Hand-over after the visit to the sensor firm, for design.

They build survey sensors and sell them as complete mapping kits to foresters and coastal surveyors. They want a tiltrotor VTOL fixed-wing drone under their own label: battery powered, rising from a mat or a truck bed and then flying on its wing. They expect to sell 100 a year.

What they need:
- Payload up to 345 g, about a 40 mm cube. Their sensors have four M3 holes on a 30.5 mm square, or take a strap. They need 14.4 V at up to 1 A and one data line.
- A sensor must be changed in the field within a minute, without tools, power and data included. They cut the windows in its cover themselves.
- 1,200 g without payload.
- 30 minutes' hover without payload; an hour's cruise at 15 m/s with it.
- Level flight from 11 m/s, for sharp pictures, up to 25 m/s, to get home against wind.
- Span up to 1.5 m. Taken apart by hand for the car, with no piece over 900 mm.
- It must stand a 3 g pull-out with full payload.
- Drizzle, dust, 0 to 40 °C. At night it must be visible from below, to the eye and to night glasses.
- Their workshop must be able to reach the electronics without cutting the body open.

Cost: they resell with a sensor worth more than the aircraft, and are firm on €3,500 for each aircraft built, with any tooling paid off in the first year.

They have no view on how it is made or by whom. They did ask us to say plainly where we fall short, because their own data sheet will repeat our figures.

---

I start with weight, because hover is paid for in weight. The brief allows 1.2 kg plus 345 g. A 3 g pull-out makes the payload pull 10 N on its mount (0.345 × 9.81 × 3), and each wing carry about 23 N, or 25 N at the mass I expect.

**Three rotors, one of them large**

Four fixed lift rotors and a pusher are simple, but that is five motors and controllers to buy, with four stopped propellers in the wind during cruise. Two tilting front rotors and one fixed tail rotor do the same work with three. The front pair stands at y 89.5 and the tail rotor at y 544.5, so 455 mm gives pitch control.

The balance point should lie near y 280, so the tail carries (280 − 89.5)/455 = 42%. With the mass I expect, 1.38 kg, that is 5.7 N behind and 3.9 N on each front rotor. A 432 mm tail propeller needs an ideal 23 W for this; a third 203 mm one would need 48 W and raise the total from 78 to 103 W. So the tail gets the big, slow propeller, stopped in cruise. With the payload each front rotor lifts about 5.5 N and the tail 5.9 N, against peaks of 8.7 N in front and 11 N behind.

Both front rotors turn anticlockwise and the tail one clockwise. With the payload about 0.08 N·m is left over (2 × 0.095 − 0.11). Tilting the pods in opposite directions gives 2 × 5.5 N × 0.219 m × sin θ, so under 2° cancels it, and the 15° of backward travel leaves plenty for yaw. No further servo is needed.

**The wing**

A conventional tail would need a longer boom and two more surfaces. I take a swept flying wing with a reflexed section, elevons and winglets. Its chord falls from 142 to 101 mm, and with the body's share it has about 0.157 m². The span over the winglets is about 1,305 mm. Using the whole 1.5 m would gain half a metre per second at the slow end, but add some 50 g of wing and cost over a minute of hover.

One 8 × 6.1 mm carbon tube carries each wing at its root: 25 N × 282 mm = 7.05 N·m, over a section modulus of 33 mm³, is 212 MPa, where such tubes stand some 600. A 6 × 4.8 mm tube would see about 560 MPa; I use that size only further out. The spar slides 36 mm into a reamed sleeve of a central block. A pin in a slot sets only the incidence, an electrical plug meets a floating socket, and a sprung latch holds the wing until its button is pressed.

Each elevon hangs on a fabric strip. At 25 m/s the air presses with 383 Pa; on 0.0079 m² of 27 mm chord, with a coefficient of 0.3, that is 0.024 N·m. The wing servo is rated at 0.06.

**Turning a pod through 105°**

A pushrod and crank lose leverage towards both ends of such a travel, and stand in the spray. Instead the servo rides in the pod, on the tilt axis, and its spline stands still in a shaft fixed to the leg. The motor's axis crosses the tilt axis, so thrust puts no torque on the servo. What remains is weight, acceleration and side force on the propeller: about 0.01 + 0.01 + 1 N × 0.041 m = 0.06 N·m, against 0.1 rated and 0.35 peak.

The bearings have the harder job. Tilting at 500°/s with the propeller at 13,000 rpm gives 0.31 N·m of gyroscopic moment on average, twice that at the peaks with two blades, and thrust 13.5 mm outboard of them adds 0.12. Over 5.2 mm between bearing middles that is 142 N each, or up to 147 N with the thrust itself, against a static rating of some 220 N for a 6 × 10 × 3 ball bearing. An aluminium bracket holds bearings, servo and motor, and takes the motor's heat; the shaft is 7075. The nylon round it is a fairing. The arm is a 14 × 12.5 mm carbon tube, sized by the motor wires, servo lead and round plug inside it: bending of 8.7 N × 183 mm gives only 16 MPa.

**Shells at 100 a year**

Laminated shells would be lightest. But moulds for some twenty shells at, say, €2,000 each put €400 on every aircraft of the first year, before any laying-up. The €3,500 decides it: the shells are PA12 sintered from powder, sanded and painted, with 0.8 mm skins on body and wings. The process needs ways out for the powder, so the wing ribs have windows, which also pass leads and a glue nozzle. The price is weight: I estimate 188 g for a wing against 105 g in laminate.

Flat frames and elevon horns are cut from phenolic sheet by laser. Arm sockets, collars, tail seat and motor brackets are milled, and the front propeller nuts turned. Motors, servos, bearings, carbon tubes, controllers and connectors are bought.

**A boom with holes in it**

The boom has a belly hatch and a window under the tail cap, and both weaken it next to a rotor that turns at up to 60 Hz. Four 3 × 1 mm carbon strips inside the skin, a ring frame behind the hatch, and a floor and bulkhead in the tail cone stiffen it again.

**Sensor, battery, wiring**

The sensor sits on a tray that is one piece with the nose ring, and the cone goes on over it with three screws. The whole nose turns 30° on a three-lug bayonet with a ball detent; three sprung contacts carry supply, ground and data. Each sensor can live in its own nose. A soft ring keeps rain out of the seam.

Eight 18650 cells give 14.4 V and 86.4 Wh for 368 g. They are good for 60 A, against 53 A with every load at its peak. The pack slides in behind the nose onto its plug and latches. The autopilot is on a drawer above it. The three controllers sit on a finned plate in the belly hatch, with the fins in outside air, and the power board is meant to come out the same way, turned on edge. Motor wires run inside the arms and the boom; the elevon servos' leads run through the ribs.

Assembly starts with the left body half. The core (block, frames, battery tray, power board) goes in, then the boom frame and tail cone, and the right half closes it. Drawer, tail motor, arms, hatch and wings follow, then propellers, battery and nose.

**Against the brief**

- Empty mass 1,200 g: missed. I expect about 1,380 g, the cost of nylon shells. The wings must be laminated after all, which saves 2 × 83 = 166 g and leaves 1,214 g; the last 14 g must come out of the nose and the battery tray, as the boom has no stiffness to spare. The wings' weight lies near y 350, so the balance point moves 166 × (350 − 280)/1,214 = 10 mm forward, and their sweep must shrink to match.
- Hover 30 minutes: missed. At about 185 W the whole 86.4 Wh lasts 28. With laminated wings 185 × (1,214/1,380)^1.5 = 153 W would do, and it lasts 34; 30 minutes then take 89% of the pack, which is to be timed.
- Slow flight at 11 m/s: missed. At a lift coefficient of 0.9 it needs about 12.5 m/s empty and 14 loaded, or 11.7 and 13.3 with laminated wings. At 11 m/s the wing lifts 10.5 N; the rotors must carry the rest, which drains the pack faster. This stays open: loaded, the wing alone would need 0.157 × (13.3/11)² = 0.23 m², or the buyer must accept the rotors' help.
- 25 m/s: to be tested; the front propellers' pitch allows 33 m/s at full speed.
- An hour's cruise with payload: missed if the sensor draws its full 14 W, otherwise to be tested. With a lift-to-drag ratio of 7 and half the battery's power reaching the air, flight takes 73 W and the electronics some 7 W. That is 65 minutes with the sensor off and 55 with it on, less take-off. Laminated wings stretch the 55 to 60, still short by the take-off: does the buyer's sensor draw 1 A throughout?
- Payload of 345 g: mounting (3.4 mm holes on 30.5 mm), strap and data line met, and a 40 mm cube's corners lie 32 mm out in a radius of 43; the contacts take 3 A, but at the pack's 12 to 16.8 V, which the buyer must confirm; the front rotors' peak thrust is 1.6 times what hover needs. At 15 m/s I expect 14 to 19° of the 25° of up elevon to go on trim, as the pack cannot move to balance it. That leaves as little as 6° to steer with, and the tray's one set of holes, at y 116, cannot shift a heavy sensor aft: larger elevons must be worked out before release.
- Sensor change without tools: met if each sensor has its own nose, since the cone is screwed on; the minute is to be timed. Windows can be cut in the cone's 0.8 mm skin; is the tray's 16 × 52 mm opening enough to look down through?
- Span: met, 1,305 of 1,500 mm. Pieces: met, under 900 mm; a wing is 735 mm corner to corner and the body 822 mm with its blades turned the worst way.
- 3 g: to be tested. The spar has margin; the nylon block and wing joints need a 25 N pull, and the payload tray a 10 N one.
- Drizzle, dust, heat and cold: to be tested; the motors are open, and whether cells at 0 °C still give hover its 89% must be worked out.
- Night visibility: to be tested; two belly beacons each carry a white and an infrared LED.
- Mat or truck bed: to be tested; it stands on two legs and a skid, with 28 N of peak thrust for 17 N.
- Workshop access: met for the autopilot, the controllers, the receiver, the airspeed sensor, the servos and the compass; to be tested for the power board, whose 40 × 38 mm must be turned on edge to pass the 31 mm opening, and for the radio and antennas, which are glued to the walls above and behind the hatch. The compass is bonded in the right wing tip, away from magnets and steel, where otherwise only a cut through the winglet's bond would reach it. So it has a cover of its own in the wing's underside, 26 × 11 mm, with two nylon screws.
- €3,500: not costed, and the wings' moulds and laying-up now belong in the sum, which must be done before those moulds are ordered. Mould-free shells elsewhere, three motors and bought drives serve it.

My main worry is the boom. I estimate that the turning tail rotor first whirls at about 75 Hz, only 7% above the 4,200 rpm that its motor could reach, and warm nylon is softer. So its controller holds 3,600 rpm as its limit: that is 20% below the whirl, and 15 × (3,600/4,200)² = 11 N is still 1.9 times what hover needs. How far 40 °C lowers the whirl must be worked out before release; if too far, the carbon strips must grow. The laminated wings and the last 14 g are not in the model that follows, and hold up its release: the wings' lay-up, root joints, openings, elevons and sweep have still to be worked out, and so has where the nose and the battery tray can lose weight. The first aircraft gets a careful run-up and a 15 N pull at the tail motor.

design.py (build123d, millimetres) builds the pieces and their assembly, and ends with product, the parts list, where each made piece names the folder of its shop programs. Its other words: bodies: what moves as one, the first standing still; joins: how the copies of a body hold; joints: a tree, each at 0 in the pose drawn; holds_by: the pair that keeps a setting, or hand, or load; stops: copies that meet at the end of a range; loops: pins that close a linkage; followers: pushed along until they touch; cables: drawn only; order: each copy with the way it comes from, and how far; show: about six seconds of the product at work; yearly: how many are made in a year; spec: the ratings, loads, sizes and flows of such a product; drives: what moves each axis; tools: tool points with their payload; balances: it walks, flies, swims or balances. Part 1 of 4:

FILE: design.py
"""Tilt-rotor tricopter flying wing. x runs along the left wing, y aft from the nose tip, z up from the deck."""
import math
from functools import cache

from build123d import *


SKIN = 0.8  # wall of the body and the wings
BOND = 0.08  # bond line
PLAY = 0.2  # between sintered pieces that slide
SEAM = 0.4  # open joint at the nose and the wing roots
LEAD_IN = 0.4

# Fuselage: round sections (y, height of the centre, radius)
FUSELAGE = [(0, 45.5, 1.5), (4, 46.5, 8.8), (15, 49, 19), (40, 53, 31.7), (80, 57.5, 41.6), (120, 59.7, 46.2), (156, 60, 46.7), (185, 58.3, 45.6), (220, 54.6, 42.5),
            (260, 49, 37.3), (300, 44.2, 32.2), (360, 38.8, 26.5), (440, 35, 22.4), (500, 34.5, 20), (525, 36, 18), (542, 40, 13.5), (556, 45.5, 3)]
NOSE_SEAM, NOSE_Z, BODY_END = FUSELAGE[6][0], FUSELAGE[6][1], FUSELAGE[-1][0]
LAP, LAP_Y = 3, (186, 474)  # lap of the bonded seam between the body halves
# Four carbon strips inside the skin, the boom frame and the tail cone's floor keep the boom's whirl above the tail rotor's speed
STRINGER, STRINGER_Y, STRINGER_ANGLES = (3, 1), (196, 521), (50, -22)  # (width, thickness); angles above the level
# Hatch in the belly: it carries the motor controllers, and the power board comes out through it
HATCH_Y, HATCH_SIZE, HATCH_CORNER, HATCH_LEDGE = 381, (34, 74), 5, 1.5
HATCH_SCREW_Y, HATCH_SEAT, HATCH_PAD = 32.5, 14.4, 15.6
WELL_W, WELL_L = 26, 56  # the cooling plate's fins stand in the open air in this well
BOOM_FRAME_Y, BOOM_FRAME_BORE = 423, 30  # keeps the boom round behind the hatch

# Wing: (x, y of the leading edge, its height, chord, height of the trailing edge)
WING_ROOT = (62, 164, 56, 142, 43)
WING_TIP = (635, 396, 25, 101, 25)
ROOT_X, TIP_X = WING_ROOT[0], WING_TIP[0]
THICKNESS, CAMBER = 0.10, 0.023  # of the chord
REFLEX, CREST = 0.65, 0.075  # the mean line crosses the chord here, which trims the wing for half the payload; its height before scaling
TRAILING_EDGE = 0.8
WINGLET_BEND = 14
WINGLET_CAMBER, WINGLET_ROOM, TIP_ROOM = 0.005, (0.06, 0.72), (0.035, 0.69)
# Winglet: (z, y of the leading edge, chord, thickness over chord)
WINGLET = [(39, 409, 103, 0.07), (70, 428, 97, 0.06), (105, 450, 88, 0.055), (124, 463, 83, 0.05), (135, 473, 77, 0.045), (143, 486, 67, 0.04), (149, 505, 51, 0.035), (152.5, 532, 25, 0.03)]
STUB_X, STUB_ENDS, STUB_WALL = ROOT_X - SEAM, 17, 0.9
FILLET_ABOVE, FILLET_BELOW, FILLET_BEHIND = 15, 9, 18  # how far the root fillet runs out on the body
PANEL_X = 311.5  # bonded joint between the two panels of a wing
ELEVON_X = (312.3, 607)
HINGE_LINE = 0.765  # of the chord
ELEVON_GAP = 0.8
ELEVON_TRAVEL = 25

HINGE_DEPTH = 0.3  # the hinge strip is bonded in an open rebate of the top skin, flush and in the wing's colour
STRIP_W, STRIP_T = 8.4, 0.3

# Inside the wing
ROOT_RIB, RIB, RIB_FLANGE = 2, 1, 1
INNER_RIBS, OUTER_RIBS = (124, 186, 248), (324, 404, 470, 538, 610)
PANEL_SPIGOT = 6
SPAR_LINE, PLUG_LINE, LATCH_LINE, PIN_LINE = 0.2, 0.38, 0.53, 0.66  # of the chord
INNER_ROOM, OUTER_ROOM = (0.02, 0.86), (0.02, 0.75)
RIB_WINDOWS = [(0.04, 0.14), (0.26, 0.64)]  # the powder runs out here, the leads pass, and a long nozzle reaches the spar with glue
MAIN_SPAR, TIP_SPAR = (8, 6.1, 26, 330), (6, 4.8, 290, 614)  # carbon tubes: (outside, bore, from x, to x)
SLEEVE_D, SLEEVE_BORE = 11.2, 8.1  # one reamed sleeve places the spar; the pin's slot sets only the incidence
PIN_D, PIN_L, PIN_SLOT = 3, 20, (4.4, 3.3)
PLUG_W, PLUG_H, PLUG_L, PLUG_BACK, PLUG_TAPER, SOCKET_FLOAT = 12, 5, 10, 3, 0.5, 0.4  # the socket floats in a bed of silicone
LATCH_W, LATCH_T, LATCH_ROOT, LATCH_HELD, LATCH_REACH, LATCH_NOSE, LATCH_BARB = 10, 1.6, 18, 9, 6, 5, 1
LATCH_DROP, LATCH_LIFT, BUTTON_AT, BUTTON_D, BUTTON_L = 2, 1.8, 6, 9, 4.4  # its button stands out of the wing's underside
BAY_X, BAY_SIZE = 360, (60, 35)  # servo bay, from its middle
BAY_SCREWS = [(-25.5, -8), (25.5, -8)]
BAY_SEAT, BAY_PAD = -5, -3.8
ELEVON_SERVO_AT, SERVO_WEB = (1, 5.75), (1.2, 10)  # web of each screw boss: (thickness, length)
HORN_L, HORN_T, HORN_X = 10.5, 1.2, 2.7  # both horns are equally long: the elevon follows the servo 1 : 1
HORN_TAB = (5.5, 14, -0.9)
ROD_D, ROD_L, ROD_EYE = 2, 22, 1.65  # a threaded rod between two clevises, which sets the elevon's neutral
ROD_NUT = (4, 1.6)  # locks each clevis: (across flats, height)
CLEVIS_D, CLEVIS_W, CLEVIS_FORK, CLEVIS_L, CLEVIS_PIN = 3.6, 4.4, 4.5, 12, 1.6
SENSOR_SIZE, SENSOR_AT, SENSOR_BARB = (13, 10, 4.5), (12.5, 4, 3.6), (2.4, 4)  # the airspeed sensor in the left bay
COMPASS_X, COMPASS_UP, COMPASS_T = 617, 2.5, 2.5  # the compass in the right wing's tip, away from the servo's magnet and its steel linkage
COMPASS_HATCH, COMPASS_SCREW_Y, COMPASS_SEAT, COMPASS_PAD = (26, 11.2), 9.3, 5.5, 4.4  # its cover in the wing's underside; seat and pad are measured down from the compass's bonded face

# Air probe under the left wing
PROBE_AT, PROBE_D, PROBE_BORE, PROBE_L = (428, 258, 26.5), 3, 2, 80
HOLDER_Y, HOLDER_W = (318, 366), 6
HOLDER_TENON, HOLDER_POST, NIPPLE_L, NIPPLE_IN, HOSE_D = (346, 364), 357, 7, 2.5, 3.2  # the nipple goes through the skin with its hose on

# Pods: sizes from the point where the tilt axis crosses the motor's axis, x outboard
POD_AT = (219, 89.5, 50)
TILT_FORWARD, TILT_BACK, TILT_OVERRUN = 90, 15, 3
POD_IN, POD_SPLIT, POD_TOP, POD_WALL = -14, -12, 15, 1
POD_OUTLINE = [(0, 22), (10, 19.5), (15.5, 13), (18.3, 2), (18.6, -8), (17.5, -18), (14, -27.5), (7.5, -33.5), (0, -35)]  # aft half (y, z); the top is cut flat
POD_CENTRE = -6
POD_ROWS = [(POD_IN, 1), (0, 0.995), (9, 0.985), (14, 0.955), (17.2, 0.88), (19.2, 0.74), (20.2, 0.52)]  # (x, size of the outline)
LEG_OUTLINE = [(-3, -50), (-9, -37), (-14, -20), (-16, 0), (-11.5, 11.5), (0, 16.3), (11.5, 11.5), (16, 0), (15.8, -20), (15.5, -37), (14, -50)]  # from the toe round to the heel
LEG_ROWS = [(-14.5, 0), (-18, 0.2), (-21, 1.4), (-23, 4)]  # (x, how far the edge has drawn in)
LEG_FACE, LEG_WALL = LEG_ROWS[0][0], 1.1
# The tilt drive: the servo rides in the pod on the tilt axis, and its output stands still in the leg's shaft
DECK, DECK_X, DECK_W, DECK_CORNER = (12, 14), 10, 20, 2.7
SPINE_X, SPINE_W, POST_W = -10, 13, 5
POD_SCREWS = [(14.2, -13), (-9, -25)]  # clear of the leg when the pod is tilted forward
POD_LEADS, POD_LEADS_W, POD_PLUG_Z = 15.7, 5.6, -5
SPOUT_R, SPOUT_ANGLE, SPOUT_D, SPOUT_BORE = 11.5, 60, 6, 4.4  # carries the leads into the pod, and stops it at the ends of its slot
SPOUT_GAP = 0.5  # between its end and the motor bracket, which swings past it
BEARING_BORE, BEARING_D, BEARING_W, BEARING_SHOULDER, BEARING_FLANGE = 6, 10, 3, 7.2, (11.2, 0.6)  # MF106ZZ; flange: (diameter, width)
BEARING_PITCH, BEARING_BALL = 8, 1.2
BOSS_X = -17
BEARING_X = (BOSS_X - BEARING_FLANGE[1], SPINE_X + BEARING_FLANGE[1])  # their outer faces
SHIM = (8, 6.05, 0.2)
CLIP_T, CLIP_GROOVE, CLIP_SLOT, CLIP_LUG, CLIP_BACK, CLIP_GAP, CLIP_HOLE = 0.7, 5.7, 0.8, 2.7, 1.3, 1.5, 1.2  # DIN 471 for a 6 mm shaft
CLIP_X = BEARING_X[1] + SHIM[2]
SHAFT_HEAD_D, SHAFT_FLATS, SHAFT_HEAD_X, SHAFT_NOSE, SHAFT_END = 18, 9, (-20, -18), 3.6, -7.8
PIVOT_SCREW_X = -21  # the washer bears on the shaft's nose, so that no nylon is clamped

# Servos: (length, thickness, height of the case)
TILT_SERVO, ELEVON_SERVO = (23, 10, 20.5), (23, 8, 17)
SERVO_AXIS, EAR_PITCH, EAR_SPAN, EAR_W, EAR_T, EAR_DROP = 6, 28, 32, 6, 1.5, 4
FLAT_EAR_T = 1  # the wing servo's ears lie flat, at half its thickness
SPLINE_D, SPLINE_ROOT, SPLINE_TEETH, SPLINE_L, SPLINE_COLLAR, SPLINE_PLAY = 4, 3.5, 15, 3.6, 0.5, 0.02
TILT_SERVO_X = SHAFT_END + SPLINE_COLLAR
POST_X, POST_THREAD = TILT_SERVO_X + EAR_DROP, 5.2
SERVO_EARS = [TILT_SERVO[0] / 2 - SERVO_AXIS + way * EAR_PITCH / 2 for way in (-1, 1)]  # along its case, from its axis

# Arms: lengths along the tube, from its outer end
ARM_D, ARM_BORE, ARM_L = 14, 12.5, 190
ARM_SWEEP = 26.5
ARM_TIP = (197, 95.5, 28)
LEG_SOCKET, LEG_SOCKET_ROOT = 10.5, -5.5  # the socket's mouth, and where its flare lies within the leg all round
LEG_LEAD_WAY = -3.5  # the way for the leads, from the tube into the leg's hollow
COLLAR_AT, COLLAR_L, COLLAR_D = 150, 11, 20
LUG_AT, LUG_D, LUG_T = 14.5, 8, 6
SOCKET_L, SPIGOT_L, SPIGOT_D, SOCKET_BORE, SOCKET_THROAT = 10, 31, 16, 14.1, 12
ARM_IN = ARM_L - COLLAR_AT - COLLAR_L
SOCKET_DEPTH = ARM_IN + 0.5
ARM_PLUG_L, ARM_PLUG_NOSE, ARM_PLUG_KEY = 8, (9, 7), 3.8  # nose: (diameter, length)
NOTCH_W, NOTCH_L = 3, 2  # notches in the ends of the tube and the socket clock what is bonded to them
COLLAR_PIN, COLLAR_PIN_AT = (2, 4), 8.5  # places the collar on the tube
MOTOR_PLUG, MOTOR_PLUG_L, MOTOR_SOCKET_L, MOTOR_TONGUE, MOTOR_PLUG_GRIP = (11.2, 5), 10, 8, 5, 0.02  # MR30

# Motors: sizes of the bought units
FRONT_MOTOR = dict(d=28, base=24, stator=22, bell=(3.4, 16), seat=23, seat_d=10, shaft=5, stud=15, poles=12, spokes=4, leads=0, holes=[(8, 135), (8, 315), (9.5, 45), (9.5, 225)])
TAIL_MOTOR = dict(d=45, base=31, stator=40, bell=(3.6, 14), seat=25.5, seat_d=12, shaft=6, stud=12, poles=18, spokes=5, leads=225, holes=[(12.5, a) for a in (0, 90, 180, 270)])
MOTOR_BASE_T, LEADS_NOTCH = 3, 2

# Propellers: (radius, leading edge ahead of the blade's axis, chord, blade angle, thickness)
FRONT_BLADE = [(3.2, 2.8, 6, 25, 4.5), (14, 4.5, 9.5, 40, 3), (28, 8.5, 19, 38, 2.5), (45, 10.5, 23.5, 29, 2.2), (65, 9.5, 21.5, 22, 1.7), (85, 6.5, 16, 17, 1.2), (98, 4, 10.5, 15, 0.9), (101.5, 2.5, 6.5, 14, 0.7)]
TAIL_BLADE = [(4, 5.5, 11, 0, 3.2), (26, 8, 18, 15, 3.6), (45, 12, 34, 21, 3.4), (65, 15, 43, 19, 3), (100, 16, 42, 14, 2.5), (140, 14, 34, 11, 2), (180, 10, 24, 9, 1.4), (205, 5, 14, 8, 1), (216, -1, 4, 7, 0.7)]
FRONT_HUB, TAIL_HUB = (11, 8), (16, 4)  # (diameter, height)
FRONT_PROP_ANGLE, TAIL_PROP_ANGLE = (2, 3), 7
# Bullet nuts: (thread, pitch, flange diameter, its height, body diameter, height, diameter of the tip)
FRONT_NUT, TAIL_NUT = (5, 0.8, 12.5, 3, 10.5, 19.5, 5), (6, 1, 16, 3.5, 12.5, 24, 5)  # the tail rotor turns clockwise, so its thread is left-hand
NUT_THREAD, NUT_HOLE, TOMMY_D, TOMMY_DOWN = 9.5, 11.5, 2, 4.5

# Tail
TAIL_Y, TAIL_MOTOR_Z = 544.5, 62.5
SEAT_T, SEAT_W, SEAT_GAP, SEAT_L, SEAT_H, SEAT_LOBE, SEAT_HOLE, SEAT_CORNER = 2, 19, 12, 20, 18, 8, 8, 2
SEAT_SCREW, SEAT_ARCH = (4.5, -13.5), (-3, 5, -7)  # (y, z); (y, width, z of its crown)
SEAT_FLOOR = TAIL_MOTOR_Z - SEAT_H
CONE_Y = TAIL_Y - SEAT_L / 2 - 1  # the tail's tip is a piece of its own, bonded in
CAP = [(468, 2, 56.5), (474, 7, 59), (483, 11.5, 62.3), (495, 13.5, 65), (508, 13.5, 66.5), (518, 12.8, 66), (525, 11.5, 62.5)]  # (y, half width, top)
CAP_BASE = 44
CAP_WINDOW, CAP_SCREW = (9, 480, 523.9), (3.6, 57.5)  # (half width, from y, to y); (x, z)
CAP_LUG, CAP_HOOK, CAP_SLIDE = 1.5, 2, 4  # the cap slides forward off its hook and from under the motor, and then lifts
RECEIVER_SIZE, RECEIVER_AT, RECEIVER_SHELF = (16, 16, 6), (0, 503, 52), 1.2
TAIL_LEADS_X, TAIL_LEADS_Y, TAIL_LEADS_Z = -4.5, 517, 41  # the motor's leads run aft at this height, and rise here
# The cone's floor and bulkhead, bonded to the skin, close the boom against twist under the cap's window
CONE_FLOOR, CONE_FLANGE, CONE_BULKHEAD = (45, 46), 2, LAP_Y[1] + 0.5  # floor: (from z, to z)
CONE_DECK, CONE_SOLID = 2.5, TAIL_Y - 2  # under the motor seat: the deck's thickness, and where the tip becomes solid
CONE_LEAD_WAY, RECEIVER_LEAD = (24, 19, 34), (4, 483, 6)  # (width, height, z) in the bulkhead; (x, y, diameter) in the floor
SKID_OUTLINE, SKID_W, SKID_TENON = [(477, 17), (482, 3), (486, 0), (497, 0), (503, 3), (515, 19)], 6, (3, 484, 508)

# Nose lock: radii, and distances aft of the seam
LOCK_TURN, LOCK_L, LOCK_COLLAR = 30, 9, 6
LOCK_BORE, LOCK_NECK, LOCK_INSIDE = 43.6, 41.5, 40
LOCK_SHOULDER, LOCK_LUG = (4.1, 6), (6.1, 8.6)
LOCK_LUGS = [(270, 26), (30, 18), (150, 18)]  # (angle, width): the wide one lets the nose go on one way only
ORING_D, ORING_CORD, ORING_AT, ORING_GROOVE = 84.2, 2, 1.8, 2.6  # soft sponge, squeezed by a quarter, keeps rain out of the seam
DETENT_R, DETENT_GAP = 38, 0.1  # the plunger is screwed in to this gap from its track
PLUNGER_D, PLUNGER_PILOT, PLUNGER_L, PLUNGER_BALL, PLUNGER_STROKE = 4, 3.4, 9, 2.5, 0.8
CONTACT_Z, CONTACT_PINS, CONTACT_PITCH, CONTACT_GAP = 35.5, 3, 2.54, 5.5  # the pins stand in a radial row, so that each stays on its own land through the twist
BODY_CONTACT_SIZE, NOSE_CONTACT_SIZE, CONTACT_T = (30, 11), (32, 20), 1
BODY_CONTACT_SCREWS, NOSE_CONTACT_SCREWS = [(-11.8, 0), (11.8, 0)], [(-9, -6), (9, -6)]
NOSE_CONTACT_UP, CONTACT_LEADS = 5, 3.5
# The payload is screwed or strapped to a tray on the nose ring, close to the wing; the cone is screwed on over it
PAYLOAD_Y, PAYLOAD_FLOOR, PAYLOAD_TRAY, PAYLOAD_RIBS = 116, 27, (38, 72, 1.2), 10.5  # floor: below the lock's axis; tray: (width, length, thickness)
PAYLOAD_TONGUE, STRAP_SLOT = (12, 4), (16, 2.5)
CONE_SCREW_R, CONE_SEAT, CONE_LUG = 36.5, -1.2, 1.5

# Core: sizes along the sloping battery tray, from the middle of the battery's lower front edge
TRAY_AT, TRAY_SLOPE = (0, 180, 42.8), 8
CELL_D, CELL_L, CELL_PITCH = 18.4, 65, 18.6
BATTERY_W, BATTERY_L, BATTERY_END, BATTERY_PLAY = 39, 141, 1.2, 0.6  # play: between the latch's hook and the stop
BATTERY_KEY, BATTERY_VENT = (2.8, 1.5, 10), 4  # key: (width, depth, where its groove ends); the pack goes in one way only
BATTERY_RAMP = (9, 1.8, 3)  # the case's nose, which presses the tray's latch down: (width, height, how far it reaches into the case)
LINK_SIZE, LINK_TAB = (CELL_PITCH + 7, 7, 0.3), (4, 2.2)
CELL_PAD, CELL_PAD_FITTED, CELL_RING, CELL_SHOULDER = 1.5, 1, (17.4, 9, 0.3), 1.2  # the foam pad takes up what the cells' lengths vary
SEPARATOR_SIZE, INSULATOR_T = (28, 60, CELL_PITCH - CELL_D), 0.5
GUARD_SIZE, GUARD_CORNER, GUARD_POSTS = (33, 33, 3), 7, 23
XT60_SIZE, XT60_PITCH, XT60_HOLE, XT60_UP, XT60_TAPER = (15.6, 8), 7.2, 4.5, 10, (0.6, 1.8)  # taper of its nose: (across, along)
TRAY_WALL, TRAY_V, TRAY_SIDE = 1, (-12, 148), 20
TRAY_HOOPS = [(-12, 0), (14, 22), (52, 60), (73, 79), (135, TRAY_V[1])]
TRAY_W = BATTERY_W + 2 * (PLAY + TRAY_WALL)
TRAY_LATCH, TRAY_FINGER, TRAY_RUNNERS = (9, 2.5, 20, 1.3), 16, (7.3, 9.3)  # tongue: (width, thickness, where it is rooted, height of its hook)
FRAME_T, FRAME_V, FRAME_LEDGE, FRAME_GAP = 1.2, (75.5, 138), 2, 0.15
UNDER_TRAY, BESIDE_TRAY, BESIDE_DRAWER = -2.7, 23.2, 26.5  # where the leads run
FRAME_Y = NOSE_SEAM + LOCK_L
BLOCK_Y, BLOCK_WEB, BLOCK_WALL, BLOCK_ARCH, GUSSET, SPAR_WEB = 188, (177.5, 179.5), 1.6, 3, (2.4, 32), (50, 2.4)  # spar web: (height, thickness)
ARCH_Y, ARCH_FLANGE = (171, 185), (64, 2.2)  # bonded to the skin over the electronics tray: (width, thickness)
SHELF_W, SHELF_WIDTH, SHELF_V, SHELF_T = 41.6, 44, (-11, 58), 1  # the electronics tray is a drawer, which comes out through the nose opening
SHELF_SCREWS, SHELF_EAR_D, SHELF_EAR_T = [(-22, 39), (22, 39)], 5.2, 2  # (across, up)
BOARD_HOLES = 30.5
AUTOPILOT_V, AUTOPILOT_SIZE, AUTOPILOT_T, DAMPER_L = 35, (38, -25, 18), 1.2, 4  # size: (width, from, to)
AUTOPILOT_PORTS = {"left": 9.6, "right": -9.1}  # its two plugs face the nose opening, and are pulled before the drawer is
RADIO_SIZE, RADIO_Y, RADIO_PAD = (32, 13, 3.5), 378, 1
ANTENNA_SIZE, ANTENNA_Y, ANTENNA_PAD = (40, 8, 0.4), 420, 0.7
POWER_V, POWER_SIZE, POWER_T, POWER_HOLES = 156, (40, 38, 8), 1.6, 27  # its screws are driven from the nose, through the empty battery tray
POWER_NUT, POWER_NUT_HOLE = (5.5, 1.5), 3.7  # broaching nut M2: (diameter, height)
POWER_PORTS = {"autopilot": (0, 15.2), "payload": (0, -15.6), "servos": (6.8, 6.9)}
PORT_H, PORT_MOUTH, PORT_TALL, SERVO_PORT_TALL = 1.4, 2.6, 4.3, 7  # JST SH sockets: height of the lead, mouth ahead of the middle, height of an upright one; JST XH
POWER_PADS_X, POWER_PADS_Y, POWER_PAD_PITCH = (-14.6, 14.6, 0), 1.4, 6  # for the left, the right and the tail motor's controller
COOLER_Z, COOLER_SIZE, COOLER_FINS = 21.5, (28, 40, 1.2), (6, 4.5, 1, 8)  # fins: (number, pitch, thickness, height)
ESC_SIZE, ESC_PITCH, ESC_PADS = (27, 12, 4.5), 13.5, 11.5
BEACON_Y, BEACON_ANGLE, BEACON_D, BEACON_T, BEACON_DEPTH, LENS_D, LENS_T, LENS_SUNK = 230, 45, 15, 0.8, 3.6, 17, 1, 0.9
LED_SIZE, LED_AT = (3.5, 2.8, 0.7), 2.5  # each beacon carries a white and an infrared one, this far from its middle

WIRE_D, SUPPLY_D, SERVO_SUPPLY_D, BEND = 1.5, 2, 1.6, 3.3  # 20 and 18 AWG, a pair of 26 AWG, and their bend radius in diameters
LEAD_D = {1: 0.7, 3: 1.5, 4: 1.7, 5: 1.9}  # thin leads of so many cores of 28 AWG
TAP_PILOT, TAP_CLEAR, TAP_BOSS, TAP_HEAD = 1.7, 2.5, 4.8, 4.6  # for the 2.2 mm tapping screws
M3_CLEAR, M3_WASHER, M3_SEAT = 3.4, (7, 3.2, 0.5), 6
M2_CLEAR, M2_WASHER = 2.4, (5, 2.2, 0.3)


# ---------------------------------------------------------------- outer forms

def sin(angle):
    return math.sin(math.radians(angle))


def cos(angle):
    return math.cos(math.radians(angle))


def faired(rows, at):
    """The values of a table at a place between its rows, on smooth curves that never overshoot them."""
    rates = [[(v - u) / (b[0] - a[0]) for u, v in zip(a[1:], b[1:])] for a, b in zip(rows, rows[1:])]
    slopes = [rates[0], *([2 * p * q / (p + q) if p * q > 0 else 0 for p, q in zip(a, b)] for a, b in zip(rates, rates[1:])), rates[-1]]
    k = max(0, min(sum(r[0] <= at for r in rows) - 1, len(rows) - 2))
    h = rows[k + 1][0] - rows[k][0]
    t = (at - rows[k][0]) / h
    return [(1 + 2 * t) * (1 - t) ** 2 * a + t * (1 - t) ** 2 * h * p + t * t * (3 - 2 * t) * b + t * t * (t - 1) * h * q
            for a, b, p, q in zip(rows[k][1:], rows[k + 1][1:], slopes[k], slopes[k + 1])]


def evenly(rows, count, scales):
    """That many rows at even steps along a table: a loft through uneven sections bulges."""
    run = [0]
    for a, b in zip(rows, rows[1:]):
        run.append(run[-1] + math.hypot(*((v - u) * k for u, v, k in zip(a, b, scales))))
    return [faired([(s, *r) for s, r in zip(run, rows)], run[-1] * k / (count - 1)) for k in range(count)]


def curve(points, closed=False):
    return Edge.make_spline([Vector(p) for p in points], periodic=closed, parameters=list(range(len(points) + closed)))


def closed(*runs):
    """A wire of smooth runs of points, joined by straight lines."""
    return Wire([e for run, after in zip(runs, runs[1:] + runs[:1]) for e in (curve(run), Edge.make_line(run[-1], after[0]))])


def slab(x=(-700, 700), y=(-50, 800), z=(-50, 200)):
    """All that lies between the given limits."""
    return Solid.make_box(x[1] - x[0], y[1] - y[0], z[1] - z[0], Plane((x[0], y[0], z[0])))


def station(y, wall=0.0):
    """Height of the centre and radius of the fuselage at y, that far under its surface."""
    def outside(at):
        z, area = faired([(r[0], r[1], r[2] ** 2) for r in FUSELAGE], at)
        return z, math.sqrt(max(area, 0))
    (z, r), (z0, r0), (z1, r1) = outside(y), outside(y - 0.5), outside(y + 0.5)
    return z, r - wall * math.hypot(1, abs(r1 - r0) + abs(z1 - z0))


@cache
def fuselage(y0, y1, wall=0.0):
    places = [y0]
    while places[-1] < y1:
        places.append(places[-1] + min(1 + 0.3 * min(places[-1], BODY_END - places[-1]), 14))
    places = [y0 + (y - y0) * (y1 - y0) / (places[-1] - y0) for y in places]
    return Solid.make_loft([Wire.make_circle(r, Plane((0, y, z), x_dir=(-1, 0, 0), z_dir=(0, 1, 0))) for y in places for z, r in [station(y, wall)]])


def aerofoil(f, chord, thickness=THICKNESS, camber=CAMBER):
    """Height of the mean line, and half the thickness, of the reflexed section at the fraction f of its chord."""
    return chord * camber * f * (1 - f) * (REFLEX - f) / CREST, chord * thickness * math.sqrt(f) * (1 - f) ** 1.35 / 0.68 + f * TRAILING_EDGE / 2


def rib(nose, tail, up, thickness=THICKNESS, camber=CAMBER, wall=0.0, room=(0.02, 0.76)):
    """A section from its leading to its trailing edge; with a wall, the room inside it between two fractions of the chord."""
    chord, (f0, f1) = tail.Y - nose.Y, room if wall else (0, 1)
    sides = {1: [], -1: []}
    for k in range(13):
        f = f0 + (f1 - f0) * (1 - cos(k * 7.5))
        mean, half = aerofoil(min(f, 1), chord, thickness, camber)
        for side in sides:
            sides[side].append(nose + (tail - nose) * f + up * (mean + side * (half - wall * (1 + 0.3 * (1 - f) ** 30))))
    return closed(sides[1][::-1], sides[-1]) if wall else closed(sides[1][::-1] + sides[-1][1:])


def wing_edges(x):
    _, y, z, chord, z_tail = (a + (b - a) * (x - ROOT_X) / (TIP_X - ROOT_X) for a, b in zip(WING_ROOT, WING_TIP))
    return Vector(x, y, z), Vector(x, y + chord, z_tail)


def wing_point(x, f, side=0):
    """A point of the left wing: on its top (1), its mean line (0) or its underside (-1)."""
    nose, tail = wing_edges(x)
    mean, half = aerofoil(f, tail.Y - nose.Y)
    return nose + (tail - nose) * f + Vector(0, 0, mean + side * half)


@cache
def wing(x0, x1, wall=0.0, room=(0.02, 0.76)):
    return Solid.make_loft([rib(*wing_edges(x), Vector(0, 0, 1), wall=wall, room=room) for x in (x0, x1)], ruled=True)


def winglet(wall=0.0):
    """The bend at the wing's tip and the fin above it."""
    _, tip_y, tip_z, tip_chord, _ = WING_TIP
    bend = []
    for t in (0.08 if wall else 0, 0.25, 0.5, 0.75, 1):
        y, chord, thickness, camber = (a + (b - a) * t for a, b in zip((tip_y, tip_chord, THICKNESS, CAMBER), (*WINGLET[0][1:], WINGLET_CAMBER)))
        nose = Vector(TIP_X + WINGLET_BEND * sin(90 * t), y, tip_z + WINGLET_BEND * (1 - cos(90 * t)))
        bend.append(rib(nose, nose + Vector(0, chord, 0), Vector(-sin(90 * t), 0, cos(90 * t)), thickness, camber, wall, WINGLET_ROOM))
    x = TIP_X + WINGLET_BEND
    fin = [rib(Vector(x, y, z), Vector(x, y + chord, z), Vector(-1, 0, 0), thickness, WINGLET_CAMBER, wall, WINGLET_ROOM) for z, y, chord, thickness in evenly(WINGLET[:4] if wall else WINGLET, 14, (1, 1))]
    return Solid.make_loft(bend), Solid.make_loft(fin)


def on_body(y, z, wall=0.0):
    centre, r = station(y, wall)
    return Vector(math.sqrt(r * r - (z - centre) ** 2), y, z)


def arched(start, corner, end, steps):
    """Points at even steps on the parabola that rounds a corner."""
    points = [tuple(start * (1 - t) ** 2 + corner * 2 * t * (1 - t) + end * t * t) for t in (k / 20 for k in range(21))]
    return [Vector(p) for p in evenly(points, steps + 1, (1, 1, 1))]


def wing_stub(wall=0.0):
    """The left wing's root, which runs out into the body in a fillet."""
    runs = {1: [], -1: []}
    for k in range(13):
        f = 0.03 + 0.7 * (1 - cos(k * 7.5)) if wall else min(1 - cos(k * 7.5), 1)
        for side, spread in ((1, FILLET_ABOVE), (-1, FILLET_BELOW)):
            under = Vector(0, 0, -side * wall * 1.1)
            start = wing_point(STUB_X - ROOT_RIB * bool(wall), f, side) + under
            corner = wing_point(on_body(start.Y - 8, start.Z).X, f, side) + under
            run_out = Vector(0, FILLET_BEHIND * f ** 3, side * spread * min(1, 2.4 * math.sqrt(f)) * (1 - f ** 5))
            corner, foot = (on_body(p.Y, p.Z, wall * 1.2 + sunk) for p, sunk in ((corner, 0.1 - run_out.Z ** 2 / 120), (corner + run_out, 0.25)))
            run = arched(start, corner, foot, 4)[:3 if wall else 5]
            inward = run[2] - run[1] if wall else Vector(-1, 0, 0)
            runs[side].append([*run, run[-1] + inward * ((STUB_ENDS - run[-1].X) / inward.X)])
    skins = zip(zip(*runs[1]), zip(*runs[-1]))
    *fillet_rings, inner_end = [closed(top[::-1], bottom) if wall else closed(top[::-1] + bottom[1:]) for top, bottom in skins]
    return Solid(Shell([Face(fillet_rings[0]), *Shell.make_loft(fillet_rings).faces(), *Shell.make_loft([fillet_rings[-1], inner_end], ruled=True).faces(), Face(inner_end)]))


def inset(points, by):
    """The points of a clockwise outline, moved inward."""
    moved = []
    for k, (y, z) in enumerate(points):
        (y0, z0), (y1, z1) = points[max(k - 1, 0)], points[min(k + 1, len(points) - 1)]
        length = math.hypot(y1 - y0, z1 - z0)
        moved.append((y + by * (z1 - z0) / length, z - by * (y1 - y0) / length))
    return moved


@cache
def pod(wall=0.0):
    wires = []
    for x, size in evenly(POD_ROWS, 14, (1, 24)):
        crown = max(0.0, 1 - size) / 0.7
        half = [(y * size, POD_CENTRE + (z - POD_CENTRE) * size) for y, z in POD_OUTLINE]
        ring = half + [(-y, z) for y, z in half[-2:0:-1]]
        ring = inset(ring[-1:] + ring + ring[:1], wall)[1:-1]
        wires.append(Wire([curve([(x - wall * math.sqrt(crown) * (x > 0), y, z) for y, z in ring], closed=True)]))
    return Solid.make_loft(wires)


def leg(wall=0.0):
    rows = [(LEG_ROWS[0][0] - wall, 0), *LEG_ROWS[1:-1], (LEG_ROWS[-1][0] + wall, LEG_ROWS[-1][1])]
    floor = LEG_OUTLINE[0][1] + 3 * wall
    wires = []
    for x, edge in evenly(rows, 6, (1, 1)):
        points = inset(LEG_OUTLINE, edge + wall)
        wires.append(closed([(x, y, z if 0 < k < len(points) - 1 else floor) for k, (y, z) in enumerate(points)]))
    return Solid.make_loft(wires)


def tail_cap(wall=0.0):
    rows = [(y - wall * (y == CAP[-1][0]), w - wall, top - wall) for y, w, top in CAP[bool(wall):]]
    return Solid.make_loft([closed([(w * math.copysign(abs(cos(a)) ** 0.7, cos(a)), y, CAP_BASE - wall + (top - CAP_BASE + wall) * abs(sin(a)) ** 0.7) for a in (0, 10, 28, 50, 72, 90, 108, 130, 152, 170, 180)])
                            for y, w, top in evenly(rows, 10, (1, 1, 1))])


def blade(rows, hand):
    """One propeller blade along x; hand 1 turns anticlockwise, seen from above."""
    wires = []
    for r, ahead, chord, angle, thick in evenly(rows, 18, (1, 0, 1.5)):
        outline = [(ahead - chord * (1 - cos(a)) / 2, thick / 2 * sin(a) * (1 + 0.35 * cos(a))) for a in range(0, 360, 30)]
        wires.append(Wire([curve([(r, hand * (s * cos(angle) - h * sin(angle)), s * sin(angle) + h * cos(angle)) for s, h in outline], closed=True)]))
    return Solid.make_loft(wires)


# ---------------------------------------------------------------- places

FOOT = (Align.CENTER, Align.CENTER, Align.MIN)
HEAD = (Align.CENTER, Align.CENTER, Align.MAX)


def at(plane, x=0.0, y=0.0, z=0.0):
    return plane.from_local_coords((x, y, z))


def shifted(plane, x=0.0, y=0.0, z=0.0):
    return Plane(at(plane, x, y, z), plane.x_dir, plane.z_dir)


def flip(v):
    return Vector(-v.X, v.Y, v.Z)


def both(plane):
    """A place on the left, and its twin on the right, for a piece that is symmetric about its own XZ plane."""
    return [plane.location, Plane(flip(plane.origin), flip(plane.x_dir), flip(plane.z_dir)).location]


def span_line(f):
    return (wing_point(TIP_X, f) - wing_point(ROOT_X, f)).normalized()


def wing_plane(x, f, along, side=0):
    """A plane in the wing at that point, x along the given line and y aft along the mean line or the skin."""
    aft = wing_point(x, f + 0.03, side) - wing_point(x, f - 0.03, side)
    return Plane(wing_point(x, f, side), along, along.cross(aft))


def sides(*planes):
    """These places on the left, then on the right."""
    return [both(plane)[k] for k in (0, 1) for plane in planes]


def back(plane):
    return Plane(plane.origin, plane.x_dir, -plane.z_dir)


def across(plane):
    """The plane square to this one's x axis."""
    return Plane(plane.origin, plane.y_dir, plane.x_dir)


def square(pitch):
    return [(x, y) for x in (-pitch / 2, pitch / 2) for y in (-pitch / 2, pitch / 2)]


def on_wall(y, length, pad):
    """The face of a flat pad on the boom's left wall, x aft and z inward."""
    front, rear = (on_body(end, station(end)[0], SKIN + pad) for end in (y - length / 2, y + length / 2))
    return Plane((front + rear) / 2, rear - front, Vector(0, 0, 1).cross(rear - front))


SPAR_WAY = span_line(SPAR_LINE)
PLUG, PIN = (wing_plane(ROOT_X, f, SPAR_WAY) for f in (PLUG_LINE, PIN_LINE))
LATCH = wing_plane(ROOT_X, LATCH_LINE, SPAR_WAY).offset(-LATCH_DROP)
HINGE_WAY = (wing_point(TIP_X, HINGE_LINE, 1) - wing_point(ROOT_X, HINGE_LINE, 1)).normalized()
HINGE = shifted(wing_plane(sum(ELEVON_X) / 2, HINGE_LINE, HINGE_WAY, 1), z=-HINGE_DEPTH)
STRIP_L = ELEVON_X[1] - ELEVON_X[0]
BAY = wing_plane(BAY_X, PLUG_LINE, HINGE_WAY)
WING_SERVO = Plane(at(BAY, *ELEVON_SERVO_AT), -BAY.y_dir, BAY.x_dir)
SERVO_ARM = Plane(WING_SERVO.origin, -BAY.z_dir, BAY.x_dir)
ROD_FRONT = at(SERVO_ARM, HORN_L, 0, HORN_X)
HORN = Plane(at(HINGE, HINGE.to_local_coords(ROD_FRONT).X), HINGE.y_dir, HINGE_WAY)
ROD_BACK = HORN.origin + SERVO_ARM.x_dir * HORN_L
CLEVISES = [Plane(ROD_FRONT, ROD_BACK - ROD_FRONT, HINGE_WAY), Plane(ROD_BACK, ROD_FRONT - ROD_BACK, HINGE_WAY)]
ROD = Plane((ROD_FRONT + ROD_BACK) / 2, HINGE_WAY, ROD_BACK - ROD_FRONT).offset(ROD_L / 2)
SERVO_SCREWS = [shifted(BAY, ELEVON_SERVO_AT[0] - ELEVON_SERVO[2] / 2, ELEVON_SERVO_AT[1] - ear, FLAT_EAR_T / 2) for ear in SERVO_EARS]
SENSOR = back(shifted(BAY, *SENSOR_AT))
COMPASS = Plane(wing_point(COMPASS_X, PLUG_LINE), (0, 1, 0), (0, 0, -1)).offset(-COMPASS_UP)
COMPASS_SCREWS = [shifted(COMPASS, way * COMPASS_SCREW_Y) for way in (-1, 1)]
NIPPLE = Plane((PROBE_AT[0], HOLDER_POST + NIPPLE_IN, wing_point(PROBE_AT[0], PLUG_LINE).Z), z_dir=(0, -1, 0))

POD = Plane(POD_AT)
ARM = Plane(ARM_TIP, (sin(ARM_SWEEP), cos(ARM_SWEEP), 0), (-cos(ARM_SWEEP), sin(ARM_SWEEP), 0))
SOCKET = ARM.offset(COLLAR_AT + COLLAR_L)
SPOUT = (SPOUT_R * sin(SPOUT_ANGLE), SPOUT_R * cos(SPOUT_ANGLE))
TILT = Plane((0, 0, 0), (0, 0, -1), (1, 0, 0))  # in the pod: z along the tilt axis, x down
TILT_AXIS = Plane(POD_AT, TILT.x_dir, TILT.z_dir)
POD_SERVO = back(TILT_AXIS.offset(TILT_SERVO_X))
BEARINGS = [TILT_AXIS.offset(BEARING_X[0]), back(TILT_AXIS.offset(BEARING_X[1]))]
POD_PLUG = Plane(at(POD, POD_LEADS, 0, POD_PLUG_Z), (0, 1, 0), (0, 0, 1))
PODS = [Pos(POD_AT), Pos(flip(POD.origin))]
MOTOR = POD.offset(DECK[1])
FRONT_PROPS = [place * Pos(0, 0, DECK[1] + FRONT_MOTOR["seat"]) * Rot(0, 0, angle) for place, angle in zip(PODS, FRONT_PROP_ANGLE)]
TAIL = Plane((0, TAIL_Y, TAIL_MOTOR_Z))
TAIL_PROP = TAIL.location * Pos(0, 0, TAIL_MOTOR["seat"]) * Rot(0, 0, TAIL_PROP_ANGLE)

LOCK = Plane((0, NOSE_SEAM, NOSE_Z), (1, 0, 0), (0, 1, 0))  # its y points down
BODY_CONTACT = shifted(LOCK, 0, NOSE_Z - CONTACT_Z, LOCK_L - CONTACT_T)
NOSE_CONTACT = shifted(BODY_CONTACT, 0, -NOSE_CONTACT_UP, -CONTACT_GAP - CONTACT_T)
PLUNGER = Plane(at(LOCK, 0, DETENT_R, LOCK_LUG[1] + DETENT_GAP), (1, 0, 0), (0, -1, 0))

TRAY = Plane(TRAY_AT, (1, 0, 0), (0, sin(TRAY_SLOPE), cos(TRAY_SLOPE)))
PACK = Plane(at(TRAY, 0, 0, BATTERY_W / 2), (-1, 0, 0), TRAY.y_dir)  # z along the battery, y up
SHELF = TRAY.offset(SHELF_W)
SHELF_EARS = [Plane(at(TRAY, u, SHELF_V[0], w), z_dir=TRAY.y_dir) for u, w in SHELF_SCREWS]
AUTOPILOT = shifted(TRAY, 0, AUTOPILOT_V, SHELF_W + SHELF_T + DAMPER_L)
ANTENNA, RADIO_WALL = on_wall(ANTENNA_Y, ANTENNA_SIZE[0], ANTENNA_PAD), on_wall(RADIO_Y, RADIO_SIZE[0], RADIO_PAD)
RADIO = Plane(both(RADIO_WALL)[1])
POWER = PACK.offset(POWER_V)
XT60_Y = XT60_UP - BATTERY_W / 2
CELL_V = [BATTERY_END + CELL_PAD_FITTED + LINK_SIZE[2] + k * (CELL_L + 2 * LINK_SIZE[2]) for k in (0, 1)]
GUARD_V = CELL_V[1] + CELL_L + LINK_SIZE[2] + INSULATOR_T
CELL_PLACES = [shifted(PACK, x, y, v) if y > 0 else back(shifted(PACK, x, y, v + CELL_L)) for v in CELL_V for x, y in square(CELL_PITCH)]
LINK_PLACES = [PACK.offset(v).location * Rot(0, 0, angle) * Pos(0, CELL_PITCH / 2)
               for v in (CELL_V[0] + CELL_L, CELL_V[1] - LINK_SIZE[2], CELL_V[1] + CELL_L) for angle in (180, 0)]
BOOM_FRAME = Plane((0, BOOM_FRAME_Y, station(BOOM_FRAME_Y)[0]), (-1, 0, 0), (0, 1, 0))  # y up
COOLER = Plane((0, HATCH_Y, COOLER_Z))
ESCS = [Plane(at(COOLER, 0, k * ESC_PITCH, COOLER_SIZE[2]), (way, 0, 0), (0, 0, 1)) for k, way in ((-1, 1), (0, -1), (1, -1))]  # left, right and tail motor; x toward the plug
ESC_PLUGS = [Plane(at(esc, (MOTOR_SOCKET_L - MOTOR_PLUG_L) / 2, 0, ESC_SIZE[2] + MOTOR_PLUG[1] / 2), esc.y_dir, esc.x_dir) for esc in ESCS]
HATCH_SCREWS = [Plane((0, HATCH_Y + way * HATCH_SCREW_Y, 0), (0, way, 0), (0, 0, 1)) for way in (-1, 1)]
CONE_SCREWS = [Rot(0, 0, angle) * Pos(CONE_SCREW_R, 0, CONE_SEAT) for angle, _ in LOCK_LUGS]  # in the lock's frame
CAP_END = Plane((CAP_SCREW[0], CAP[-1][0], CAP_SCREW[1]), (1, 0, 0), (0, 1, 0))
BEACON_IN = Vector(-cos(BEACON_ANGLE), 0, sin(BEACON_ANGLE))
BEACON = Plane(Vector(0, BEACON_Y, station(BEACON_Y)[0]) - BEACON_IN * station(BEACON_Y)[1], (0, 1, 0), BEACON_IN)


def spar_plane(x):
    return Plane(wing_point(x, SPAR_LINE), z_dir=SPAR_WAY)


def spar_length(spar):
    return round((spar[3] - spar[2]) / SPAR_WAY.X)


def frame_circle(v):
    """Height over the battery's axis, and radius, of the room in the fuselage where a frame stands."""
    rim = []
    for way in (1, -1):
        y = at(PACK, 0, way * station(at(PACK, z=v).Y)[1], v).Y
        z, r = station(y, SKIN)
        rim.append(PACK.to_local_coords(Vector(0, y, z + way * r)).Y)
    return (rim[0] + rim[1]) / 2, (rim[0] - rim[1]) / 2


def motor_holes(motor):
    return [(r * cos(a), r * sin(a)) for r, a in motor["holes"]]


def rod(plane, d, z0, z1):
    return Solid.make_cylinder(d / 2, z1 - z0, plane.offset(z0))


def tunnel(width, v0, v1):
    """The battery's rounded square, that wide, along the tray."""
    flat = Face.make_rect(width, width)
    return Solid.extrude(PACK.offset(v0) * flat.fillet_2d((width - CELL_PITCH) / 2, flat.vertices()), PACK.z_dir * (v1 - v0))


def hatch_prism(grow):
    flat = Face.make_rect(HATCH_SIZE[0] + 2 * grow, HATCH_SIZE[1] + 2 * grow, Plane((0, HATCH_Y, 0)))
    return Solid.extrude(flat.fillet_2d(HATCH_CORNER + grow, flat.vertices()), (0, 0, 30))


def boom(wall):
    return fuselage(HATCH_Y - HATCH_SIZE[1], CAP_WINDOW[2], wall)


def on_stringer(y, angle):
    """A section of a stringer, z aft and x outward."""
    z, r = station(y, SKIN + BOND / 2)
    out = Vector(cos(angle), 0, sin(angle))
    return Plane(Vector(0, y, z) + out * (math.sqrt(r * r - STRINGER[0] ** 2 / 4) - STRINGER[1] / 2), out, (0, 1, 0))


def stringer_slots(y):
    """Room for the four stringers in a bulkhead at y, open to the sides that the body halves come from."""
    with BuildSketch(Plane.XZ.offset(-y), mode=Mode.PRIVATE) as slots:
        for angle in STRINGER_ANGLES:
            x, _, z = on_stringer(y, angle).origin
            for way in (-1, 1):
                SlotCenterPoint((way * (x + 4), z), (way * x, z), STRINGER[0] + 0.8)
    return slots.sketch


def funnel(plane, d):
    """The lead-in of a bore that starts on this plane and runs along its z."""
    return Solid.make_cone(d / 2 + LEAD_IN + 0.1, d / 2 - 0.1, LEAD_IN + 0.2, plane.offset(-0.1))


def sector(plane, r0, r1, z0, z1, a0, a1):
    outline = Wire.make_polygon([at(plane, r * cos(a0), r * sin(a0), z) for r, z in ((r0, z0), (r1, z0), (r1, z1), (r0, z1))])
    return Solid.revolve(Face(outline), a1 - a0, Axis(plane.origin, plane.z_dir))


# ---------------------------------------------------------------- body

def make_nose_cone():
    collar = station(NOSE_SEAM - LOCK_COLLAR, SKIN + PLAY)[1]
    width, length, thickness = PAYLOAD_TRAY
    with BuildPart() as cone:
        add(fuselage(0, NOSE_SEAM - SEAM / 2))
        with BuildPart(mode=Mode.SUBTRACT):  # hollow, but for the screws' bosses and the rib that the payload tray rests in
            add(fuselage(2, NOSE_SEAM + 1, SKIN))
            for screw in (Plane(LOCK.location * place) for place in CONE_SCREWS):
                add(rod(screw, TAP_BOSS, -7, 0), mode=Mode.SUBTRACT)
                inner, step = collar - 1 - PLAY - CONE_SCREW_R, -LOCK_COLLAR - PLAY - CONE_SEAT
                with BuildSketch(Plane(screw.origin, screw.x_dir, -screw.y_dir)):
                    Polygon((0, -0.5), (inner, -0.5), (inner, step), (inner + 4, step), (inner + 4, -16), (0, -6.5), align=None)
                extrude(amount=0.7, both=True, mode=Mode.SUBTRACT)
                add(rod(screw, TAP_PILOT, -7.5, 0))
            with BuildSketch(LOCK.offset(-length - 1.5)):
                with Locations((0, PAYLOAD_FLOOR - 2)):
                    Rectangle(PAYLOAD_TONGUE[0] + 4, 25, align=(Align.CENTER, Align.MIN))
                with Locations((0, PAYLOAD_FLOOR + thickness / 2)):
                    Rectangle(PAYLOAD_TONGUE[0] + 2 * PLAY, thickness + 2 * PLAY, mode=Mode.SUBTRACT)
            extrude(amount=RIB, mode=Mode.SUBTRACT)
    return cone.part

def make_nose_ring():
    outside, land = station(NOSE_SEAM - LOCK_COLLAR, SKIN + PLAY)[1], LOCK_BORE - PLAY
    groove = (ORING_AT - ORING_GROOVE / 2, ORING_AT + ORING_GROOVE / 2)
    board = NOSE_CONTACT.origin.Y - NOSE_SEAM
    with BuildPart() as ring:
        with BuildSketch(Plane.XZ):
            Polygon((LOCK_INSIDE, CONE_SEAT), (outside - 1, CONE_SEAT), (outside - 1, -LOCK_COLLAR), (outside, -LOCK_COLLAR), (outside, -SEAM / 2), (land, -SEAM / 2),
                    (land, groove[0]), (ORING_D / 2, groove[0]), (ORING_D / 2, groove[1]), (land, groove[1]), (land, LOCK_SHOULDER[0] - PLAY), (LOCK_NECK, LOCK_SHOULDER[0] - PLAY),
                    (LOCK_NECK, LOCK_LUG[1]), (LOCK_INSIDE, LOCK_LUG[1]), align=None)
        revolve()
        for angle, width in LOCK_LUGS:
            add(sector(Plane.XY, LOCK_NECK - 0.5, land - 0.1, *LOCK_LUG, angle - width / 2, angle + width / 2))
            with Locations(Rot(0, 0, angle - width / 2) * Pos(LOCK_NECK + 2.1, 0, LOCK_LUG[0] + 0.6) * Rot(-12, 0, 0)):
                Box(4, 8, 2, align=HEAD, mode=Mode.SUBTRACT)  # ramp that draws the nose home
        add(sector(Plane.XY, DETENT_R - 2.5, LOCK_INSIDE + 0.5, LOCK_LUG[1] - 2, LOCK_LUG[1], 84 - LOCK_TURN, 96))  # track of the detent
        with Locations((0, DETENT_R, LOCK_LUG[1])):
            Cone(0.25, 1.25, 0.8, align=HEAD, mode=Mode.SUBTRACT)
        middle = NOSE_Z - CONTACT_Z - NOSE_CONTACT_UP
        with BuildSketch(Plane.XY.offset(CONE_SEAT)):  # web that carries the contact board and the payload tray
            Circle(LOCK_INSIDE + 0.5)
            with Locations((0, middle + 15)):
                Rectangle(NOSE_CONTACT_SIZE[0], NOSE_CONTACT_SIZE[1] + 30, mode=Mode.INTERSECT)
            with Locations((0, middle - 1)):
                RectangleRounded(12, 11, 1.5, mode=Mode.SUBTRACT)
        extrude(amount=-CONE_SEAT)
        with Locations(*[(x, middle + y, board) for x, y in NOSE_CONTACT_SCREWS]):
            Cylinder(TAP_BOSS / 2, 6.5, align=HEAD)
            Hole(TAP_PILOT / 2)
        with BuildSketch(*map(Plane, CONE_SCREWS)):
            Circle(TAP_HEAD / 2 + 0.5)
            Rectangle(LOCK_INSIDE + 0.5 - CONE_SCREW_R, TAP_HEAD + 1, align=(Align.MIN, Align.CENTER))
            Circle(TAP_CLEAR / 2, mode=Mode.SUBTRACT)
        extrude(amount=CONE_LUG)
        (width, length, thickness), centre = PAYLOAD_TRAY, PAYLOAD_Y - NOSE_SEAM
        with BuildSketch(Plane.XZ.offset(-PAYLOAD_FLOOR)) as floor:  # the payload tray: M3 screws on a 30.5 mm square, or a strap
            with Locations((0, (CONE_SEAT - length) / 2)):
                RectangleRounded(width, length + CONE_SEAT, 3)
            with Locations((0, -length)):
                Rectangle(PAYLOAD_TONGUE[0], 2 * PAYLOAD_TONGUE[1])
            chamfer(floor.vertices().group_by(Axis.Y)[0], 1.5)
            with Locations((0, centre)):
                RectangleRounded(2 * PAYLOAD_RIBS - 5, length - 20, 4, mode=Mode.SUBTRACT)
                with Locations(*square(BOARD_HOLES)):
                    Circle(M3_CLEAR / 2, mode=Mode.SUBTRACT)
                with GridLocations(BOARD_HOLES, 1, 2, 1):
                    SlotOverall(*STRAP_SLOT, rotation=90, mode=Mode.SUBTRACT)
        extrude(amount=-thickness)
        with BuildSketch(*[Plane.YZ.offset(way * PAYLOAD_RIBS) for way in (-1, 1)]):
            Polygon((PAYLOAD_FLOOR + 0.5, CONE_SEAT + 0.5), (PAYLOAD_FLOOR + 0.5, -length), (PAYLOAD_FLOOR + 4, -length), (PAYLOAD_FLOOR + 9, CONE_SEAT + 0.5), align=None)
        extrude(amount=RIB / 2, both=True)
    return ring.part


def make_body_ring():
    with BuildPart() as ring:
        add(fuselage(NOSE_SEAM + SEAM / 2, FRAME_Y, SKIN + BOND))
        add([rod(LOCK, 2 * LOCK_BORE, -1, LOCK_L + 1), funnel(LOCK.offset(SEAM / 2), 2 * LOCK_BORE)], mode=Mode.SUBTRACT)
        for (angle, width), (next_angle, next_width) in zip(LOCK_LUGS, LOCK_LUGS[1:] + LOCK_LUGS[:1]):
            gap_end, lug = angle + width / 2 + LOCK_TURN, angle + (next_angle - angle) % 360 - next_width / 2
            add(sector(LOCK, LOCK_NECK + PLAY, LOCK_BORE + 0.5, *LOCK_SHOULDER, gap_end + 0.5, lug + LOCK_TURN - 1))
            for a in (gap_end, lug - 4):  # stops at both ends of the twist
                add(sector(LOCK, LOCK_NECK + PLAY, LOCK_BORE + 0.5, LOCK_SHOULDER[1] - 0.5, LOCK_L, a + 0.05, a + 3.95))
    return ring.part


@cache
def body_shell():
    """The left half of the body, without its lap."""
    socket = (PLUG_W + 2 * SOCKET_FLOAT, PLUG_H + 2 * SOCKET_FLOAT)
    with BuildPart() as half:
        add([fuselage(NOSE_SEAM - 6, BODY_END), wing_stub()])
        add(slab(x=(0, STUB_X + 1), y=(NOSE_SEAM + SEAM / 2, CONE_Y)), mode=Mode.INTERSECT)
        with BuildPart(mode=Mode.SUBTRACT):  # the room inside, less its ledges and seats
            add(fuselage(NOSE_SEAM - 8, BODY_END - 2, SKIN))
            add(wing_stub(STUB_WALL))
            for v in FRAME_V:
                up, r = frame_circle(v)
                add([sector(shifted(PACK, 0, up), r - FRAME_LEDGE, r + 2, v + FRAME_T, v + FRAME_T + 1, *arc) for arc in ((140, 160), (215, 245))], mode=Mode.SUBTRACT)
            with Locations(ANTENNA):
                Box(ANTENNA_SIZE[0] + 1, ANTENNA_SIZE[1], 3, align=HEAD, mode=Mode.SUBTRACT)
            with Locations(RADIO_WALL):
                Box(RADIO_SIZE[0] - 6, RADIO_SIZE[1] / 3, 3, align=HEAD, mode=Mode.SUBTRACT)
            add(rod(BEACON, LENS_D + 2.2, -3, BEACON_DEPTH + BEACON_T + 1), mode=Mode.SUBTRACT)
            rim, skid = hatch_prism(2) & slab(x=(LAP + PLAY, 30)), slab(x=(-1, 9), y=(SKID_OUTLINE[0][0] - 1, SKID_OUTLINE[-1][0] + 1), z=(0, 25))
            add([doubler - boom(2.4 * SKIN) for doubler in (rim, skid)], mode=Mode.SUBTRACT)
        with BuildPart():  # sleeves for the wing's plug, latch and pin
            with Locations(PLUG):
                Box(2 * (PLUG_BACK + PLUG_L + 1), socket[0] + 2, socket[1] + 2)
            with Locations(LATCH.offset(LATCH_LIFT / 2)):
                Box(2 * (LATCH_REACH - PLAY), LATCH_W + 2.4, LATCH_T + LATCH_LIFT + 2.4)
            with Locations(PIN):
                Box(10, PIN_SLOT[0] + 2.4, PIN_SLOT[1] + 2.2)
            add(slab(x=(0, STUB_X - 0.5)), mode=Mode.INTERSECT)
        with Locations(PLUG):
            Box(2 * (PLUG_BACK + PLUG_L), *socket, mode=Mode.SUBTRACT)
            Box(2 * (PLUG_BACK + PLUG_L + 2), PLUG_W - 3, PLUG_H - 1.5, mode=Mode.SUBTRACT)
        with BuildSketch(across(PIN)):
            SlotOverall(*PIN_SLOT)
        extrude(amount=PIN_L / 2, both=True, mode=Mode.SUBTRACT)
        add([latch_way(-LATCH_REACH, LATCH_REACH), rod(spar_plane(ROOT_X), SLEEVE_BORE + 2 * LEAD_IN, -8, 3)], mode=Mode.SUBTRACT)
        add(rod(SOCKET, SPIGOT_D + 0.3, 0, SOCKET_L + SPIGOT_L), mode=Mode.SUBTRACT)
        for d, depth in ((LENS_D + 2 * BOND, LENS_SUNK + LENS_T), (BEACON_D + 2 * BOND, BEACON_DEPTH + BEACON_T), (BEACON_D / 2, 8)):  # the beacon goes in from outside, in silicone that can be cut loose
            add(rod(BEACON, d, -3, depth), mode=Mode.SUBTRACT)
        add([hatch_prism(-HATCH_LEDGE), hatch_prism(0) - boom(SKIN + BOND)], mode=Mode.SUBTRACT)
        add(slab(x=(-1, CAP_WINDOW[0]), y=CAP_WINDOW[1:], z=(CAP_BASE, 80)), mode=Mode.SUBTRACT)
        add(slab(x=(-1, SKID_TENON[0] / 2 + BOND), y=(SKID_TENON[1] - BOND, SKID_TENON[2] + BOND), z=(0, 25)), mode=Mode.SUBTRACT)
    return half.part


def make_body_left():
    with BuildPart() as half:
        add(body_shell())
        with BuildPart():  # the lap, which the right half is bonded to, and the brackets of the hatch's screws
            add(fuselage(*LAP_Y, SKIN / 2) & slab(x=(0.1, LAP)))
            add(fuselage(LAP_Y[0] + 1, LAP_Y[1] - 1, SKIN + BOND) & slab(x=(-LAP, LAP / 2)))
            add(fuselage(LAP_Y[0] - 1, LAP_Y[1] + 1, 2 * SKIN + BOND), mode=Mode.SUBTRACT)
            add(hatch_prism(PLAY), mode=Mode.SUBTRACT)
            for screw in HATCH_SCREWS:
                with BuildSketch(Plane(screw.origin, screw.x_dir, -screw.y_dir)):
                    Polygon((0, HATCH_PAD), (4.8, HATCH_PAD), (4.8, HATCH_PAD - 1.9), (8.5, HATCH_PAD - 1.9), (8.5, HATCH_PAD), (2, HATCH_PAD + 5.5), (0, HATCH_PAD + 5.5), align=None)
                extrude(amount=1.5, both=True)
                add(rod(screw, TAP_BOSS, HATCH_PAD, HATCH_PAD + 6))
                add(rod(screw, TAP_PILOT, 0, HATCH_PAD + 7), mode=Mode.SUBTRACT)
        with BuildPart():  # the lug for the tail cap's screw
            with BuildSketch(CAP_END.offset(BOND)):
                Circle(TAP_BOSS / 2)
                Rectangle(TAP_BOSS, 6, align=(Align.CENTER, Align.MIN))
                Circle(TAP_CLEAR / 2, mode=Mode.SUBTRACT)
            extrude(amount=CAP_LUG)
            add(fuselage(CAP_WINDOW[2], CONE_Y, SKIN / 2), mode=Mode.SUBTRACT)
    return half.part


def make_body_right():
    return mirrored(body_shell())
